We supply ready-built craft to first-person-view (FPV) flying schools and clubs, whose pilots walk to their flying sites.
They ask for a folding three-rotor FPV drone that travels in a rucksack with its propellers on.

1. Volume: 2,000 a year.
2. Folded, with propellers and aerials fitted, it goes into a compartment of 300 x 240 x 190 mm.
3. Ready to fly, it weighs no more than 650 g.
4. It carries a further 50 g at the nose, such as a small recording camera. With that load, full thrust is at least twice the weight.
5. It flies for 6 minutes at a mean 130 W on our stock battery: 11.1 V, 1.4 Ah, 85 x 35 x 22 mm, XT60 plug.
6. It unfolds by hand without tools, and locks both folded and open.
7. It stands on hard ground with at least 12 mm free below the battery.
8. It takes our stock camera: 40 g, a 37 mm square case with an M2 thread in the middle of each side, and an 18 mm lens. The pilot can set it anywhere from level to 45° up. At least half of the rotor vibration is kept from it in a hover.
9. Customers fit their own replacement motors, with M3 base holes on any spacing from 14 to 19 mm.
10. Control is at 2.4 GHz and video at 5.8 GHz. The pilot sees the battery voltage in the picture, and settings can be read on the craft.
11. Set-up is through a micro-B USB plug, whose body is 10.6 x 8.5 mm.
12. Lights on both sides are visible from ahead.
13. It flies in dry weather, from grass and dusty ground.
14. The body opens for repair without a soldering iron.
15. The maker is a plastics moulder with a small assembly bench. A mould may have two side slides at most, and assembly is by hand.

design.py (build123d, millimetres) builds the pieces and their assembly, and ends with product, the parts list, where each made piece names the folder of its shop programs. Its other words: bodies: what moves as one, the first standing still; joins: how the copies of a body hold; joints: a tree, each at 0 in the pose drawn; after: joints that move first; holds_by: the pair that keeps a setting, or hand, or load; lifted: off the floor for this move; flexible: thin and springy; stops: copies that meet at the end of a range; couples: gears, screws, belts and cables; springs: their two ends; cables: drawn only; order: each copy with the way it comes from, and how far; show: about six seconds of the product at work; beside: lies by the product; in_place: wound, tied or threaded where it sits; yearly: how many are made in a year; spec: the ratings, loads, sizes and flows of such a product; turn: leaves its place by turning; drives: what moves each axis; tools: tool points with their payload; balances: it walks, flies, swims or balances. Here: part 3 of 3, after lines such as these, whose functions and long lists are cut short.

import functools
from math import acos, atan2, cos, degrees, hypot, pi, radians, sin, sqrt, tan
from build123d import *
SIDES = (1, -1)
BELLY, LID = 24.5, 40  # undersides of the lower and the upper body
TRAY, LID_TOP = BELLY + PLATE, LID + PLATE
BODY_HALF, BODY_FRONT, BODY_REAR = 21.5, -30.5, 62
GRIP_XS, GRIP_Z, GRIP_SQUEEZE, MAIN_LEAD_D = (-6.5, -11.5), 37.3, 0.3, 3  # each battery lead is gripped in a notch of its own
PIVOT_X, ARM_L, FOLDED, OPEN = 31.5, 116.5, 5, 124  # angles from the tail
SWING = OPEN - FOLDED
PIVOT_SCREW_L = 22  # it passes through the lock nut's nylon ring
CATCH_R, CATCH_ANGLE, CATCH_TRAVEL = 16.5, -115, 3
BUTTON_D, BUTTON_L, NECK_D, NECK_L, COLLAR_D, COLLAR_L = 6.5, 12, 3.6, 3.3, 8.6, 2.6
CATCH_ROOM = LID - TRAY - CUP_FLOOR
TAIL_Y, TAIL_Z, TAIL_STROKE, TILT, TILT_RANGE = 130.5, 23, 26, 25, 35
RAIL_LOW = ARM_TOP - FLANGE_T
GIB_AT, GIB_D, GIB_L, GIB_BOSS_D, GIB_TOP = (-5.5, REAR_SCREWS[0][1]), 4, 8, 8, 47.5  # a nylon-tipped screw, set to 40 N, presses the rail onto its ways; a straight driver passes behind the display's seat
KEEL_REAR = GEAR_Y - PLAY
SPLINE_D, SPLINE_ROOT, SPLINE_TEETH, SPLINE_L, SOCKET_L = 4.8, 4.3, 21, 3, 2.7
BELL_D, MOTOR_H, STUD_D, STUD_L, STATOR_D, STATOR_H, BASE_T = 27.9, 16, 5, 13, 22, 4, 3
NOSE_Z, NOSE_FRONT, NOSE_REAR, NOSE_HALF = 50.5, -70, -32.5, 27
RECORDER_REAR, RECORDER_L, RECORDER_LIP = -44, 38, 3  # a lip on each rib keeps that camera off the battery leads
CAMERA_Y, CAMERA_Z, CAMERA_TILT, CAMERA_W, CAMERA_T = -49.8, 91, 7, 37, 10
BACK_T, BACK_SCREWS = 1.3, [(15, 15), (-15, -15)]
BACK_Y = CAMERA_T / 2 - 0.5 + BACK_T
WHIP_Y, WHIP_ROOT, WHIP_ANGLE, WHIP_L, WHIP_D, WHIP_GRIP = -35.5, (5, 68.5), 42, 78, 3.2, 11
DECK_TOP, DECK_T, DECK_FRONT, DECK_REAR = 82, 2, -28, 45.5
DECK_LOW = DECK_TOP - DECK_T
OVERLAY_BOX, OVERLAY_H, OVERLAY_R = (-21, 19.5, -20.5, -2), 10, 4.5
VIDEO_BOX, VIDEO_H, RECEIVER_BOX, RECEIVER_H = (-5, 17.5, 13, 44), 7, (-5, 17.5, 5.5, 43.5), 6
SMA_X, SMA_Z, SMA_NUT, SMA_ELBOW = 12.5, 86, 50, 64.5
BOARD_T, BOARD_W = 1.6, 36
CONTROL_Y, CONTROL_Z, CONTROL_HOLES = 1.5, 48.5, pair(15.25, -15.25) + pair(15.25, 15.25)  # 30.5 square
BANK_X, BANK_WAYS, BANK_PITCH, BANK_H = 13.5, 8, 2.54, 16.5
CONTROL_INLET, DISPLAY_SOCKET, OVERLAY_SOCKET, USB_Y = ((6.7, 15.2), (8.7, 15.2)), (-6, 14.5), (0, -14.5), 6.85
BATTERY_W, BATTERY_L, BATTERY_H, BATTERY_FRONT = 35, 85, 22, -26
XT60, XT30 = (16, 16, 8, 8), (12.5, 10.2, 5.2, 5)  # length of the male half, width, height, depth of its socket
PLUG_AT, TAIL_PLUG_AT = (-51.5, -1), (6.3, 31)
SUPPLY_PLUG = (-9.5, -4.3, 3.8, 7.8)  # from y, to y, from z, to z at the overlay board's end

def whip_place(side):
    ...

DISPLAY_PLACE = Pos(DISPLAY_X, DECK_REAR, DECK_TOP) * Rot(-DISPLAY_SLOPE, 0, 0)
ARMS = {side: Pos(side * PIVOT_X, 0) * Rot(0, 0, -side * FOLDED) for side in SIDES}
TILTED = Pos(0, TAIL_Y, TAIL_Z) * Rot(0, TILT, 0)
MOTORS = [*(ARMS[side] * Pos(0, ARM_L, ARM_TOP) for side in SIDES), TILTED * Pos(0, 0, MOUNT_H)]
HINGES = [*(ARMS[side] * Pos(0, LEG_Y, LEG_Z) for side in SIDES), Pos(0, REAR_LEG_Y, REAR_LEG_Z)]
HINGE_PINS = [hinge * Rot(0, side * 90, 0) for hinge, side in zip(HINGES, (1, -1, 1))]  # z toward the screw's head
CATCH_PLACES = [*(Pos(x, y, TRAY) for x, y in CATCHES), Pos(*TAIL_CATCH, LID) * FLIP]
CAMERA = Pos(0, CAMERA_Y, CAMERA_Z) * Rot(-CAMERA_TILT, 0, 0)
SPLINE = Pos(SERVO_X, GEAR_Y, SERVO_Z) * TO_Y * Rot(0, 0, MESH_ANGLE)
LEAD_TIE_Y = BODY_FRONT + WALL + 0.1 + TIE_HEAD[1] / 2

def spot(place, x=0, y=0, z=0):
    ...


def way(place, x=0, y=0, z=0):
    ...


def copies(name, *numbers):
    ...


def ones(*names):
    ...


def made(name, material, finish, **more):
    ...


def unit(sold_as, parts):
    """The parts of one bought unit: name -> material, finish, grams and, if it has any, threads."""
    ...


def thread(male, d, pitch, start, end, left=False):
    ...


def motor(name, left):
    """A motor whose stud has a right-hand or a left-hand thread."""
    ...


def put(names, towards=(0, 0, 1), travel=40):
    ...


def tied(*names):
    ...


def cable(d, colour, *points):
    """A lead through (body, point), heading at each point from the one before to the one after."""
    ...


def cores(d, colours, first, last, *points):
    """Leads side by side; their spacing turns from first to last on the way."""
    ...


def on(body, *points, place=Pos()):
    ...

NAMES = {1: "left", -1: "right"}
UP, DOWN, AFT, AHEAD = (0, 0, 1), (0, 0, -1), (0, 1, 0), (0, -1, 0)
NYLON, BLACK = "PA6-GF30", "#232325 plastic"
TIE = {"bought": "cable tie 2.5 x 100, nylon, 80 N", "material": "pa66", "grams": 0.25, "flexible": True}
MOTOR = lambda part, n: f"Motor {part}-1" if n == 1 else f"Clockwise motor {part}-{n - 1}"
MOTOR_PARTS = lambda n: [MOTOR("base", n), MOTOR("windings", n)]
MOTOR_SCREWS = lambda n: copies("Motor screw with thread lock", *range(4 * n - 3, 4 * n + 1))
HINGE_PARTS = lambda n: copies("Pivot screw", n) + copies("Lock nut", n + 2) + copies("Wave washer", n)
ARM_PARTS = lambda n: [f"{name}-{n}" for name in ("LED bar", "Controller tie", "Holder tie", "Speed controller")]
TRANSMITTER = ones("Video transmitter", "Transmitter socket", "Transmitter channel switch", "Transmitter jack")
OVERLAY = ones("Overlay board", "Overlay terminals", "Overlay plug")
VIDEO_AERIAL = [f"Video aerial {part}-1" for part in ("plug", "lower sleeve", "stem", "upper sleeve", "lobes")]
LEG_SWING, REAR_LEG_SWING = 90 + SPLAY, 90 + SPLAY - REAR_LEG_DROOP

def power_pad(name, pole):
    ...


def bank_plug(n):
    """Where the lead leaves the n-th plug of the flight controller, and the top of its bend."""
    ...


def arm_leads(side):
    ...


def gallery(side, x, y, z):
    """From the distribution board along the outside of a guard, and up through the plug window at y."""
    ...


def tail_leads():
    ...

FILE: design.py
def body_leads():
    (px, py), top = PLUG_AT, DECK_TOP + 18
    plug = lambda k: (OVERLAY_BOX[1] + 2.5, OVERLAY_BOX[2] + 5.8 + k * BANK_PITCH, top)
    board = lambda x, y, z=0: (x, CONTROL_Y + y, CONTROL_Z + z)
    leads = []
    for pole, colour in enumerate(("red", "black")):
        x, k, grip, pad = px + 3.6 - 7.2 * pole, 3.2 * pole, GRIP_XS[pole], power_pad("battery", pole)
        leads += [cable(MAIN_LEAD_D, colour, *on("frame", (-9 + k, BATTERY_FRONT + BATTERY_L, 9), (-13, 64 + k, 8), (-21 - k, 57, 5), (-24 - k, 32, 3), (-34, 18 + k, 3), (x + 3, 15 + k, 4), (x, py + XT60[3], 4))),
                  cable(MAIN_LEAD_D, colour, *on("frame", (x, py - XT60[0], 4), (x + 3, -27 - k, 4), (-36, -36 - k, 7), (-22 - k, -41 + k, 19), (grip - 3, -39 + k, 32), (grip, BODY_FRONT - 2, GRIP_Z), (grip, BODY_FRONT + 1, GRIP_Z),
                                                 (grip, LEAD_TIE_Y + 2, GRIP_Z), (pad[0] - 1 - 1.5 * k, pad[1] - 7, GRIP_Z + 0.6), (pad[0] - k / 2, pad[1] - 2, GRIP_Z), pad)),
                  cable(1.2, colour, *on("frame", power_pad("five volts", pole), (1 + pole, -3 + pole, 38.8), (-3, 7.5 + pole, 38.8), *gallery(-1, 14.3 + 1.4 * pole, 28.5, 35.5), (-10, 27 + pole, 60), (2 + pole, 23 + pole, 66),
                                         board(*CONTROL_INLET[pole], BOARD_T + 12), board(*CONTROL_INLET[pole], BOARD_T + 6))),
                  cable(1.4, colour, *on("frame", power_pad("video", pole), (-8 - 1.6 * pole, -8, 35), (-9.5 - pole, 3, 36), *gallery(-1, 14.3 + 1.6 * pole, 32, 33.5), (-18, 22 - 2 * pole, 62),
                                         (-25.5, -2 - 6 * pole, 73), (-27, -15 - pole, 82), (-27, -12 + 2 * pole, 89), (OVERLAY_BOX[0] - 1.5, SUPPLY_PLUG[0] + 1.6 + 2 * pole, DECK_TOP + 5.8)))]
    for k, colour in enumerate(("red", "#d9c04a", "black")):  # camera to overlay board, overlay board to transmitter
        leads += [cable(1.1, colour, *on("camera", (2 * k - 2, CAMERA_T / 2 + 3, -14), place=CAMERA), *on("frame", (2 * k - 1, -35, 77), (5 + k, -28, 74), (5 + k, -24, 62), (9, -18 + k, 57.5), (14, -20 + k, 62), (16, -19 + k, 71), (21, -16 + k, 75 - k), (27, -14 + 1.5 * k, 80), (28, -13 + 2 * k, 96), (25, -13.5 + 2.5 * k, 103), plug(k))),
                  cable(1.1, ("#d98aa8", "#d9c04a", "black")[k], *on("frame", plug(3 + k / 2), (22, -1 + k, 103), (21, 5 + k, 94), (22 + k / 2, 10 + k, 85.5), (23.5, 15 + 1.5 * k, 85), (VIDEO_BOX[1] + 1.2, VIDEO_BOX[2] + 4 + 1.5 * k, DECK_TOP + VIDEO_H - 1.5)))]
    for k, colour in enumerate(("#d9c04a", "#2f8f4a", "#2f55b0", "#7a4aa0")):  # flight data to the overlay board
        leads.append(cable(1.1, colour, *on("frame", (OVERLAY_BOX[1] + 1 + k, OVERLAY_BOX[3] - 0.3, DECK_TOP + 5), (23 + k / 3, 6 + k, 85), (26, 13 + k, 77 - k), (26, 15 + k, 68 - k), (23, 5, 60 - k),
                                            (19, -11, 60 - k), (6 + k, -12, 60), board(OVERLAY_SOCKET[0] + k - 1.5, OVERLAY_SOCKET[1], BOARD_T + 4.3))))
    leads += [*cores(0.9, ("black", "red", "#2f55b0", "#2f8f4a"), (1, 0, 0), (1, 0, 0), *on("frame", board(*DISPLAY_SOCKET, BOARD_T + 4.3), (-8, 22, 62), (-13.5, 38, 65), (-15, 49, 65), spot(DISPLAY_PLACE, -9, 17, 0))),
              *cores(1, ("white", "red", "black"), (1.05, 0, 0), (1.05, 0, 0), *on("frame", *bank_plug(6), (10, 14, 71.5), (7, 16, DECK_LOW - RECEIVER_H)))]
    leads += [cable(1.1, "#8c8c8c", *on("frame", (side * WHIP_ROOT[0], WHIP_Y, WHIP_ROOT[1]), (side * 2.5, WHIP_Y + 3, WHIP_ROOT[1]), (side * 2, -22, 70), (3 + side * 2, -4, 75), (4 + side * 2, RECEIVER_BOX[2], DECK_LOW - 3.5))) for side in SIDES]
    return leads


def hinge_steps(n, leg_name):
    head = way(HINGE_PINS[n - 1], z=1)
    return [put(copies("Wave washer", n), DOWN, 15), put([leg_name], DOWN, 20), put(copies("Lock nut", n + 2), [-v for v in head], 10), put(copies("Pivot screw", n), head, 25)]


def motor_steps(n):
    axis = way(MOTORS[n - 1], z=1)
    return [put([*MOTOR_PARTS(n), MOTOR("bell", n)], axis, 20), put(MOTOR_SCREWS(n), [-v for v in axis], 30)]


def arm_steps(n, side):
    title = NAMES[side].title()
    return [{"put": ones(f"{title} arm")}, *motor_steps(n), put(copies("Speed controller", n), DOWN, 15), put(ones(f"{title} LED holder")),
            *tied(f"Controller tie-{n}", f"Holder tie-{n}"), put(copies("LED bar", n), way(ARMS[side], x=side), 10), *hinge_steps(n, f"Front leg-{n}")]


TILT_DOWN = way(TILTED, z=-1)
ROTOR_NAMES = ("left", "right", "tail")
ROTOR_PARTS = [[MOTOR("bell", n + 1)] + ones(f"{name.title()} propeller") + [nut] for n, (name, nut) in
               enumerate(zip(ROTOR_NAMES, ones("Blue propeller nut") + copies("Black propeller nut", 1, 2)))]
# A catch is pressed only to start its move: it then rides on the flange or rail, and drops into the notch at the far end
ARMS_OPEN = {**{f"{name} catch": CATCH_TRAVEL for name in ROTOR_NAMES}, "left fold": SWING, "right fold": SWING}
UNFOLDED = {**ARMS_OPEN, "tail slide": TAIL_STROKE}  # the propellers overlap until then
M5_NUT = lambda left: thread(False, STUD_D, 0.8, (0, 0, 0), (0, 0, 6), left)

product = {
    "name": "Folding FPV tricopter drone",
    "yearly": 2000,
    "pieces": {
        **{k: v for name in ("Lower body", "Upper body", "Left arm", "Right arm", "Front leg", "Tail carrier", "Tilt mount", "Nose plate", "Camera plate") for k, v in made(name, NYLON, BLACK).items()},
        **made("Catch button", "aluminium 7075-T6", "black anodised"),
        **made("Catch spring", "stainless steel 304", "stainless steel"),
        **made("Rear leg", "PETG", BLACK),
        **made("Tilt shaft", "stainless steel 420", "stainless steel"),  # it runs in grease
        **made("Tilt gear", "aluminium 7075-T6", "#77787a anodised"),  # the open gears run dry, acetal on anodised aluminium
        **made("Servo gear", "acetal (POM)", "#55565a plastic"),
        **made("Left propeller", "PC", "#6b2c91 plastic", folder="anticlockwise_propeller"),
        **made("Right propeller", "PC", "#6b2c91 plastic", folder="clockwise_propeller"),
        **made("Tail propeller", "PC", "#7fd04f plastic", folder="clockwise_propeller"),
        **made("Battery pad", "rubber EPDM", "black rubber"),
        "Damper": {"bought": "gimbal damping ball 13 x 10, hollow, 30 Shore A, 1.5 N/mm", "material": "silicone", "finish": "black rubber", "grams": 0.7},
        **made("Camera bracket", "aluminium 5052-H32", "black anodised"),
        **made("Lens cap", "silicone", "#a9a9ad rubber", flexible=True),
        **made("Aerial holder", "PETG", "#8a7f4a plastic"),
        **made("Deck", "ABS", "#d6d2ca plastic"),
        **made("Deck post", "ABS", "#d6d2ca plastic"),
        **made("Left LED holder", "PETG", "#9b9a94 plastic"),
        **made("Right LED holder", "PETG", "#9b9a94 plastic"),
        **made("Foam block", "foam", "black foam"),
        **made("Distribution board", "FR4", "black plastic"),
        **made("Flight controller", "FR4", "black plastic"),
        **made("LED bar", "FR4", "white plastic"),
        **motor("Motor", left=False),
        **motor("Clockwise motor", left=True),
        **unit("hobby servo micro 13 g, digital, metal gears, potentiometer, 5 V, 0.18 N m", {
            "Servo case": ("pa6, glass-filled", "black plastic", 12.7),
            "Servo output": ("brass", "brass", 0.7, thread(False, 2, 0.4, (0, 0, SPLINE_L), (0, 0, SPLINE_L - 4)))}),
        # The studs of the two clockwise rotors and their black nuts have left-hand threads, so that drag tightens them
        **unit("flanged lock nut M5 right-hand, aluminium, blue", {"Blue propeller nut": ("aluminium", "#7fb0b4 paint", 0.7, M5_NUT(False))}),
        **unit("flanged lock nut M5 left-hand, aluminium, black", {"Black propeller nut": ("aluminium", "black anodised", 0.7, M5_NUT(True))}),
        **unit("brushless speed controller 18 A, 2 to 4 cells, no BEC, sleeved", {"Speed controller": ("circuit board in a sleeve", "black plastic", 7)}),
        # A flight pack has no protection circuit: it is charged off the craft, and the pilot reads its voltage in flight. Its balance lead isn't drawn
        **unit("lithium polymer battery pack 3S, 11.1 V, 1.4 Ah, 40C, with balance lead", {"Battery": ("pouch cells in a sleeve", "#2a2a2e plastic", 120)}),
        **unit("XT60 plug, male, 60 A, sleeved", {"Power plug": ("nylon and brass", "black plastic", 3.5)}),
        **unit("XT60 plug, female, 60 A", {"Battery plug": ("nylon and brass", "#e0a828 plastic", 3.5)}),
        **unit("XT30 plug, male, 30 A, sleeved", {"Tail controller plug": ("nylon and brass", "black plastic", 0.9)}),
        **unit("XT30 plug, female, 30 A, sleeved", {"Tail supply plug": ("nylon and brass", "black plastic", 0.9)}),
        **unit("crimp plug, 2 poles, 2 mm pitch, keyed, 2 A", {"Video supply plug": ("nylon and brass", "white plastic", 0.1)}),
        "Battery strap": {"bought": "hook-and-loop strap with a slotted head, 17 x 1.5 x 300", "material": "fabric", "finish": "black fabric", "grams": 3, "flexible": True},
        "Nose strap": {"bought": "hook-and-loop strap, 8 x 1 x 240", "material": "fabric", "finish": "black fabric", "grams": 1, "flexible": True},
        **unit("FPV camera 700 TVL PAL, 12 V 1 W, cased, M12 lens", {
            "Camera": ("zinc case, glass, circuit board", "#2c2c2c paint", 34, *[thread(False, 2, 0.4, (s * CAMERA_W / 2, 0, 0), (s * (CAMERA_W / 2 - 4), 0, 0)) for s in SIDES],
                       *[thread(False, 2, 0.4, (x, BACK_Y - BACK_T, z), (x, BACK_Y - BACK_T - 4, z)) for x, z in BACK_SCREWS]),
            "Camera back": ("steel", "#8d93a0 paint", 6)}),
        **unit("on-screen display module, 12 V 1 W, sleeved", {
            "Overlay board": ("circuit board in a sleeve", "#6e7072 plastic", 7), "Overlay terminals": ("circuit board", "#35508f plastic", 1.5), "Overlay plug": ("nylon", "black plastic", 1.5)}),
        **unit("video transmitter 5.8 GHz, 200 mW, 32 channels, 12 V 2.5 W", {
            "Video transmitter": ("circuit board in a sleeve", "#7b8088 plastic", 5), "Transmitter socket": ("nylon", "#ddd0ae plastic", 0.3),
            "Transmitter channel switch": ("nylon", "black plastic", 0.3), "Transmitter jack": ("brass", "brass", 1.6, thread(True, 6.35, 0.706, (0, 2, 0), (0, SMA_NUT + 4 - VIDEO_BOX[3], 0)))}),
        **unit("cloverleaf aerial 5.8 GHz with an angled SMA plug", {
            "Video aerial plug": ("brass", "brass", 4.5, thread(False, 6.35, 0.706, (0, SMA_NUT - SMA_ELBOW, 0), (0, SMA_NUT - SMA_ELBOW + 4, 0))),
            "Video aerial lower sleeve": ("coaxial cable", "black plastic", 0.8), "Video aerial stem": ("coaxial cable", "#a7adb8 plastic", 1.2),
            "Video aerial upper sleeve": ("coaxial cable", "black plastic", 0.8), "Video aerial lobes": ("tinned copper", "#5a5048 paint", 2.5)}),
        **unit("radio receiver 2.4 GHz with telemetry, 5 V 0.3 W", {"Receiver": ("circuit board in a sleeve", "black plastic", 5.8)}),
        **unit("whip aerial 2.4 GHz, sleeved", {"Left whip aerial": ("coaxial cable in a tube", "black plastic", 0.8)}),
        **unit("whip aerial 2.4 GHz, sleeved, with an end cap", {"Right whip aerial": ("coaxial cable in a tube", "black plastic", 0.9)}),
        **unit("OLED display module 128 x 64, I2C, 3.3 V 0.07 W", {"Display board": ("circuit board", "#2f5fb0 plastic", 2), "Display glass": ("glass", "#2a2a5c plastic", 1.5)}),
        **unit("pin header 3 x 8, 2.54 mm, with servo plugs", {"Plug bank": ("nylon and brass", "black plastic", 4)}),
        **{name: {**TIE, "finish": "black plastic"} for name in ("Overlay tie", "Motor lead tie", "Battery lead tie")},
        **{name: {**TIE, "finish": "white plastic"} for name in ("Controller tie", "Holder tie")},
        **{name: {**TIE, "bought": "cable tie 2.5 x 150, nylon, 80 N", "grams": 0.4, "finish": "black plastic"} for name in ("Tail tie", "Lower cross tie", "Upper cross tie", "Transmitter tie")},
        "Arm pivot screw": {"bought": f"ISO7380 M3x{PIVOT_SCREW_L}", "finish": "blackened steel"},
        "Pivot screw": {"bought": "ISO7380 M3x20", "finish": "blackened steel"},
        "Motor screw with thread lock": {"bought": "ISO7380 M3x6", "finish": "blackened steel"},
        "Lock nut": {"bought": "ISO10511 M3"},
        "Wave washer": {"bought": "wave spring washer 3.2 x 7 x 0.15, free height 1, 20 N at 0.5", "material": "stainless spring steel 301", "finish": "stainless steel", "grams": 0.04, "flexible": True},
        "Disc spring": {"bought": "disc spring 6 x 3.2 x 0.3, free height 0.45, 110 N at 0.35", "material": "spring steel", "finish": "blackened steel", "grams": 0.05, "flexible": True},
        **unit("set screw with nylon tip M4 x 8, socket 2", {
            "Gib screw": ("steel, 45H", "black steel", 0.45, thread(True, GIB_D, 0.7, (0, 0, 1), (0, 0, GIB_L))), "Gib screw tip": ("pa66", "white nylon", 0.007)}),
        "Front post screw": {"bought": "TAPPING 2.9x16"},
        "Case screw": {"bought": "TAPPING 2.9x9.5", "finish": "blackened steel"},
        "Servo screw": {"bought": "TAPPING 2.2x9.5"},
        "Small screw": {"bought": "TAPPING 2.2x6.5"},
        **unit("countersunk thread-forming screw for plastics 3 x 12", {"Rear post screw": ("steel", "zinc steel", 0.6, thread(True, 3, -1.35, (0, 0, -1.65), (0, 0, -12)))}),
        "M2 screw with thread lock": {"bought": "ISO4762 M2x4"},
        "Camera back screw": {"bought": "ISO10642 M2x4", "finish": "blackened steel"},
        "E-clip": {"bought": "DIN6799 3.2"},
        "Spring pin": {"bought": "slotted spring pin ISO 8752 1.5 x 8, heavy duty, 1.58 kN", "material": "spring steel", "finish": "oiled spring steel", "grams": 0.066, "flexible": True},
    },
    "bodies": {
        "frame": ones("Lower body", "Upper body"),
        **{f"{NAMES[side]} arm": ones(f"{NAMES[side].title()} arm", f"{NAMES[side].title()} LED holder") + ARM_PARTS(n) + MOTOR_PARTS(n) + MOTOR_SCREWS(n) + HINGE_PARTS(n) for n, side in enumerate(SIDES, 1)},
        "tail": ones("Tail carrier", "Servo case", "Tail tie", "Motor lead tie") + copies("Servo screw", 1, 2) + HINGE_PARTS(3),
        "tilt mount": ones("Tilt mount", "Tilt shaft", "Tilt gear", "E-clip") + copies("Spring pin", 1, 2, 3) + MOTOR_PARTS(3) + MOTOR_SCREWS(3),
        "servo output": ones("Servo output", "Servo gear") + copies("M2 screw with thread lock", 3),
        **{f"{name} rotor": parts for name, parts in zip(ROTOR_NAMES, ROTOR_PARTS)},
        **{f"{name} catch": copies("Catch button", n) for n, name in enumerate(ROTOR_NAMES, 1)},
        "left leg": ["Front leg-1"], "right leg": ["Front leg-2"], "rear leg": ["Rear leg-1"],
        "camera": ones("Camera", "Camera back", "Lens cap") + copies("Camera back screw", 1, 2) + copies("M2 screw with thread lock", 1, 2),
    },

    "joins": [
        ["Spring pin-1", "Tilt gear-1", "press"], ["Spring pin-1", "Tilt shaft-1", "press"], ["Spring pin-2", "Tilt mount-1", "press"], ["Spring pin-2", "Tilt shaft-1", "press"],
        ["Spring pin-3", "Tilt gear-1", "press"], ["E-clip-1", "Tilt shaft-1", "snap"],
        ["Lens cap-1", "Camera-1", "press"],  # it is pushed on by hand and pulled off before a flight
        *[[f"Damper-{n}", plate, "snap"] for n in range(1, 5) for plate in ones("Nose plate", "Camera plate")],
        ["Aerial holder-1", "Camera plate-1", "glue"], ["Left whip aerial-1", "Aerial holder-1", "glue"], ["Right whip aerial-1", "Aerial holder-1", "glue"],
        *[[f"Deck post-{n}", "Deck-1", "glue"] for n in range(1, 5)],
        ["Battery pad-1", "Lower body-1", "glue"],
        ["Display board-1", "Deck-1", "glue"], *[[name, "Upper body-1", "glue"] for name in ("Speed controller-3", "Tail controller plug-1")],  # double-sided tape, which peels off
        ["Tail supply plug-1", "Tail controller plug-1", "press"], ["Video supply plug-1", "Overlay terminals-1", "press"],  # sprung pins, plugged by hand
        ["Plug bank-1", "Flight controller-1", "solder"],  # only the header is soldered, and its plugs pull off singly
        ["Power plug-1", "Battery plug-1", "press"],  # sprung pins, plugged and pulled by hand: this is the craft's switch
        ["Battery strap-1", "Battery-1", "tie"], ["Battery strap-1", "Lower body-1", "tie"],  # hook and loop; the free tail is wrapped round for flight
        ["Nose strap-1", "Nose plate-1", "tie"],  # it holds a recording camera against the ribs
        *[[tie, held, "tie"] for tie in copies("Overlay tie", 1, 2) for held in ones("Overlay board", "Deck")],
        ["Lower cross tie-1", "Deck-1", "tie"], ["Upper cross tie-1", "Lower cross tie-1", "tie"],  # both go round deck and overlay board, one over the other
        *[[tie, held, "tie"] for tie in copies("Transmitter tie", 1, 2) for held in ones("Video transmitter", "Receiver", "Deck")],
        *[join for n, title in enumerate(("Left", "Right"), 1) for join in (
            [f"LED bar-{n}", f"{title} LED holder-1", "glue"], [f"Holder tie-{n}", f"{title} LED holder-1", "tie"], [f"Holder tie-{n}", f"{title} arm-1", "tie"],
            [f"Controller tie-{n}", f"Speed controller-{n}", "tie"], [f"Controller tie-{n}", f"{title} LED holder-1", "tie"])],
        ["Tail tie-1", "Tail carrier-1", "tie"],  # it holds the leads of the servo and the tail motor
        ["Motor lead tie-1", "Tail carrier-1", "tie"],
    ],
    "joints": [
        *[{"name": f"{name} catch", "type": "slide", "on": "frame", "moves": f"{name} catch", "at": spot(place), "axis": way(place, z=1), "range": [0, CATCH_TRAVEL]} for name, place in zip(ROTOR_NAMES, CATCH_PLACES)],
        *[{"name": f"{NAMES[side]} fold", "type": "hinge", "on": "frame", "moves": f"{NAMES[side]} arm", "at": [side * PIVOT_X, 0, (TRAY + LID) / 2], "axis": [0, 0, -side], "range": [0, SWING],
           "after": {f"{NAMES[side]} catch": CATCH_TRAVEL}, "holds_by": [f"Catch button-{n}", f"{NAMES[side].title()} arm-1"]} for n, side in enumerate(SIDES, 1)],
        {"name": "tail slide", "type": "slide", "on": "frame", "moves": "tail", "at": [0, BODY_REAR, RAIL_LOW], "axis": AFT, "range": [0, TAIL_STROKE],
         "after": ARMS_OPEN, "holds_by": ["Catch button-3", "Tail carrier-1"]},
        {"name": "tail tilt", "type": "hinge", "on": "tail", "moves": "tilt mount", "at": [0, KEEL_REAR, TAIL_Z], "axis": AFT, "range": [-TILT_RANGE - TILT, TILT_RANGE - TILT], "after": UNFOLDED},
        {"name": "servo", "type": "hinge", "on": "tail", "moves": "servo output", "at": spot(SPLINE), "axis": AFT},
        *[{"name": f"{name} rotor", "type": "hinge", "on": body, "moves": f"{name} rotor", "at": spot(place, z=MOTOR_H / 2), "axis": way(place, z=1), "after": UNFOLDED}
          for name, body, place in zip(ROTOR_NAMES, ("left arm", "right arm", "tilt mount"), MOTORS)],
        *[{"name": f"{NAMES[side]} leg", "type": "hinge", "on": f"{NAMES[side]} arm", "moves": f"{NAMES[side]} leg", "at": spot(HINGES[n - 1]), "axis": way(HINGES[n - 1], x=1), "range": [0, LEG_SWING],
           "after": {f"{NAMES[side]} catch": CATCH_TRAVEL, f"{NAMES[side]} fold": SWING}, "lifted": True, "holds_by": [f"Wave washer-{n}", f"Front leg-{n}"]} for n, side in enumerate(SIDES, 1)],
        {"name": "rear leg", "type": "hinge", "on": "tail", "moves": "rear leg", "at": spot(HINGES[2]), "axis": [-1, 0, 0], "range": [0, REAR_LEG_SWING], "lifted": True, "holds_by": ["Wave washer-3", "Rear leg-1"]},
        {"name": "camera tilt", "type": "hinge", "on": "frame", "moves": "camera", "at": spot(CAMERA), "axis": [-1, 0, 0], "range": [-24, 87], "holds_by": ["M2 screw with thread lock-1", "Camera bracket-1"]},
    ],
    "stops": [
        *[{"joint": f"{name} catch", "at": at, "between": [f"Catch button-{n}", met]} for n, name in enumerate(ROTOR_NAMES, 1)
          for at, met in zip((0, CATCH_TRAVEL), ones("Tail carrier", "Lower body") if name == "tail" else ones(f"{name.title()} arm", "Upper body"))],
        *[{"joint": f"{name} fold", "at": at, "between": ones(f"{name.title()} arm", "Lower body")} for name in NAMES.values() for at in (0, SWING)],
        *[{"joint": "tail slide", "at": at, "between": ones("Tail carrier", "Lower body")} for at in (0, TAIL_STROKE)],
        *[{"joint": f"{name} leg", "at": at, "between": [f"Front leg-{n}", f"{name.title()} arm-1"]} for n, name in enumerate(NAMES.values(), 1) for at in (0, LEG_SWING)],
        *[{"joint": "rear leg", "at": at, "between": ones("Rear leg", "Tail carrier")} for at in (0, REAR_LEG_SWING)],
    ],
    "couples": [{"follows": "servo", "drive": "tail tilt", "ratio": -1, "between": ones("Servo gear", "Tilt gear")}],  # it is the servo that drives
    "springs": [{"copy": f"Catch spring-{n}", "from": [f"{name} catch", spot(place, z=COLLAR_L)], "to": ["frame", spot(place, z=CATCH_ROOM)]} for n, (name, place) in enumerate(zip(ROTOR_NAMES, CATCH_PLACES), 1)],
    "drives": [  # a rotor gives 4.15 mN m an ampere: 12 A rated, and 16 A peak, where the flight software's throttle limit is set; 25,500 rpm unloaded at 11.1 V
        *[{"joint": f"{name} rotor", "by": [MOTOR("windings", n), MOTOR("bell", n)], "rated": 0.05, "peak": 0.066, "speed": 153000} for n, name in enumerate(ROTOR_NAMES, 1)],
        {"joint": "tail tilt", "by": ones("Servo case", "Servo output"), "rated": 0.06, "peak": 0.18, "speed": 600},
    ],
    "tools": [{"on": "Nose plate-1", "at": [0, RECORDER_REAR - RECORDER_L / 2, NOSE_Z], "payload_kg": 0.05}],
    "balances": True,
    "beside": ["Foam block-1"],
    # Rails: 11.1 V, 48 A peak, from the battery through the XT60 plug (14 AWG) to the distribution board, and on to the three
    #   18 A speed controllers (18 AWG; the tail's through an XT30 plug); 11.1 V, 0.5 A, through a 1.1 A fuse and a keyed plug to overlay board,
    #   camera and video transmitter; 5 V, 2 A, from the board's converter through a JST PH plug to flight controller, servo, receiver and LED bars;
    #   3.3 V from the flight controller to its chips and the display. Each lead that rises through the upper body ends in a plug that passes its window.
    # Each motor: its own speed controller, three phase leads; throttle from plugs 2 (left), 4 (right) and 5 (tail) of the plug bank.
    # Servo with its potentiometer: plug 6, on a timer of its own. Receiver: plug 7, with a coaxial lead to each whip. LED bars: plugs 1 and 3.
    # Gyro and accelerometer: on the flight controller. Display: I2C socket. Overlay board: serial socket. Set-up and firmware: micro USB, on the right side.
    # There is no brake or stop button: the radio disarms the motors, loss of signal cuts them, and the XT60 plug breaks the supply.
    "cables": [*arm_leads(1), *arm_leads(-1), *tail_leads(), *body_leads()],
    "order": [
        {"put": ones("Lower body")},
        {"group": "left arm", "steps": arm_steps(1, 1)}, put(["@left arm"]),
        {"group": "right arm", "steps": arm_steps(2, -1)}, put(["@right arm"]),
        put(copies("Catch button", 1, 2)), put(copies("Catch spring", 1, 2, 3)), put(copies("Catch button", 3)),
        put(ones("Distribution board")), put(copies("Small screw", 1, 2, 3, 4)), *tied("Battery lead tie-1"),
        {"group": "tail", "steps": [
            {"put": ones("Tail carrier")}, put(ones("Servo case", "Servo output")), put(copies("Servo screw", 1, 2), AFT), put(ones("Servo gear"), AFT),
            put(copies("M2 screw with thread lock", 3), AFT), *hinge_steps(3, "Rear leg-1"),
            {"group": "tilt head", "steps": [{"put": ones("Tilt mount")}, *motor_steps(3), put(ones("Tilt shaft"), AHEAD, 25), put(ones("Tilt gear"), AHEAD, 45),
                                             put(copies("Spring pin", 1, 2), way(TILTED, x=1), 15), put(copies("Spring pin", 3), AHEAD, 15)]},
            put(["@tilt head"], AFT), put(ones("E-clip"), TILT_DOWN, 25), *tied("Tail tie-1", "Motor lead tie-1")]},
        put(["@tail"], travel=70),
        {"group": "top", "steps": [
            {"put": ones("Upper body")}, put(ones("Flight controller")), put(ones("Plug bank")), put(copies("Case screw", 7, 8, 9, 10)),
            put(ones("Nose plate")), put(copies("Case screw", 3, 4, 5, 6)),
            {"group": "deck", "steps": [{"put": ones("Deck")}, put(copies("Deck post", 1, 2, 3, 4), DOWN, 10), put(OVERLAY), *tied("Overlay tie-1", "Overlay tie-2", "Lower cross tie-1", "Upper cross tie-1"),
                                        put(TRANSMITTER), put(ones("Receiver"), DOWN, 45), *tied("Transmitter tie-1", "Transmitter tie-2")]},
            put(["@deck"]), put(copies("Rear post screw", 1, 2), DOWN, 15)]},
        # The plugs of the arms and the distribution board are fed up through the windows as the top comes down, and are then plugged in from the open sides
        put(["@top"]), put(copies("Front post screw", 1, 2) + copies("Case screw", 1, 2), DOWN), put(copies("Lock nut", 1, 2), DOWN, 10),
        put(copies("Disc spring", 1, 2), travel=10), put(copies("Arm pivot screw", 1, 2), travel=25), put(ones("Gib screw", "Gib screw tip"), travel=12),
        {"put": copies("Speed controller", 3), "path": [[0, 0, 8], [0, 42, 0], [0, 0, 50]]}, {"put": ones("Tail controller plug"), "path": [[0, 3, 0], [0, 0, 12], [0, 42, 0], [0, 0, 50]]},
        {"put": ones("Tail supply plug"), "path": [[0, XT30[3] + 0.1, 0], [0, 0, 12], [0, 32, 0], [0, 0, 50]]}, put(ones("Video supply plug"), (-1, 0, 0), 10),
        put(copies("Damper", 1, 2, 3, 4), travel=20),
        {"group": "camera", "steps": [
            {"put": ones("Camera plate")}, put(ones("Camera bracket")), put(copies("Small screw", 5, 6)), put(ones("Aerial holder")),
            {"group": "cased camera", "steps": [{"put": ones("Camera", "Camera back")}, put(copies("Camera back screw", 1, 2), way(CAMERA, y=1), 8)]}, put(["@cased camera"], travel=45),
            *[put(copies("M2 screw with thread lock", n), (side, 0, 0), 10) for n, side in enumerate(SIDES, 1)], put(ones("Lens cap"), way(CAMERA, y=-1), 12)]},
        put(["@camera"], travel=50), *[put(ones(f"{NAMES[side].title()} whip aerial"), way(whip_place(side), z=1), 15) for side in SIDES],
        *[put([ROTOR_PARTS[n][1]], way(MOTORS[n], z=1), 25) for n in (1, 2)],
        {**put(ones("Left propeller"), travel=25), "turn": {"at": spot(MOTORS[0]), "axis": UP, "angle": 4.7}},  # the propellers go on with the arms open, straight down
        *[put([ROTOR_PARTS[n][2]], way(MOTORS[n], z=1), 12) for n in range(3)],
        put(ones("Display board", "Display glass"), way(DISPLAY_PLACE, z=1), 15), put(VIDEO_AERIAL, AFT, 8),
        put(ones("Battery pad"), DOWN, 25), put(ones("Battery"), DOWN, 25), {"put": ones("Battery strap"), "in_place": "threaded"}, {"put": ones("Nose strap"), "in_place": "threaded"}, put(ones("Power plug"), (-1, 0, 0)), put(ones("Battery plug"), AFT, 12), put(ones("Foam block")),
    ],
    "show": [
        {"move": {f"{name} catch": CATCH_TRAVEL for name in ROTOR_NAMES}, "seconds": 0.3},
        {"move": {"left fold": SWING, "right fold": SWING}, "seconds": 1.4},
        {"move": {"tail slide": TAIL_STROKE, "tail tilt": -TILT}, "seconds": 0.6},
        {"move": {**{f"{name} catch": 0 for name in ROTOR_NAMES}, "left leg": LEG_SWING, "right leg": LEG_SWING, "rear leg": REAR_LEG_SWING}, "seconds": 0.7},
        *[{"move": {"left rotor": 1080 * k, "right rotor": -1080 * k, "tail rotor": -1080 * k, "tail tilt": lean - TILT}, "seconds": 1, "steady": True}
          for k, lean in enumerate((-TILT_RANGE, TILT_RANGE, 0), 1)],
    ],
    "spec": {
        "grams": 506,
        "volts": 11.1, "watts": 130, "run_hours": 0.1,
    },
}
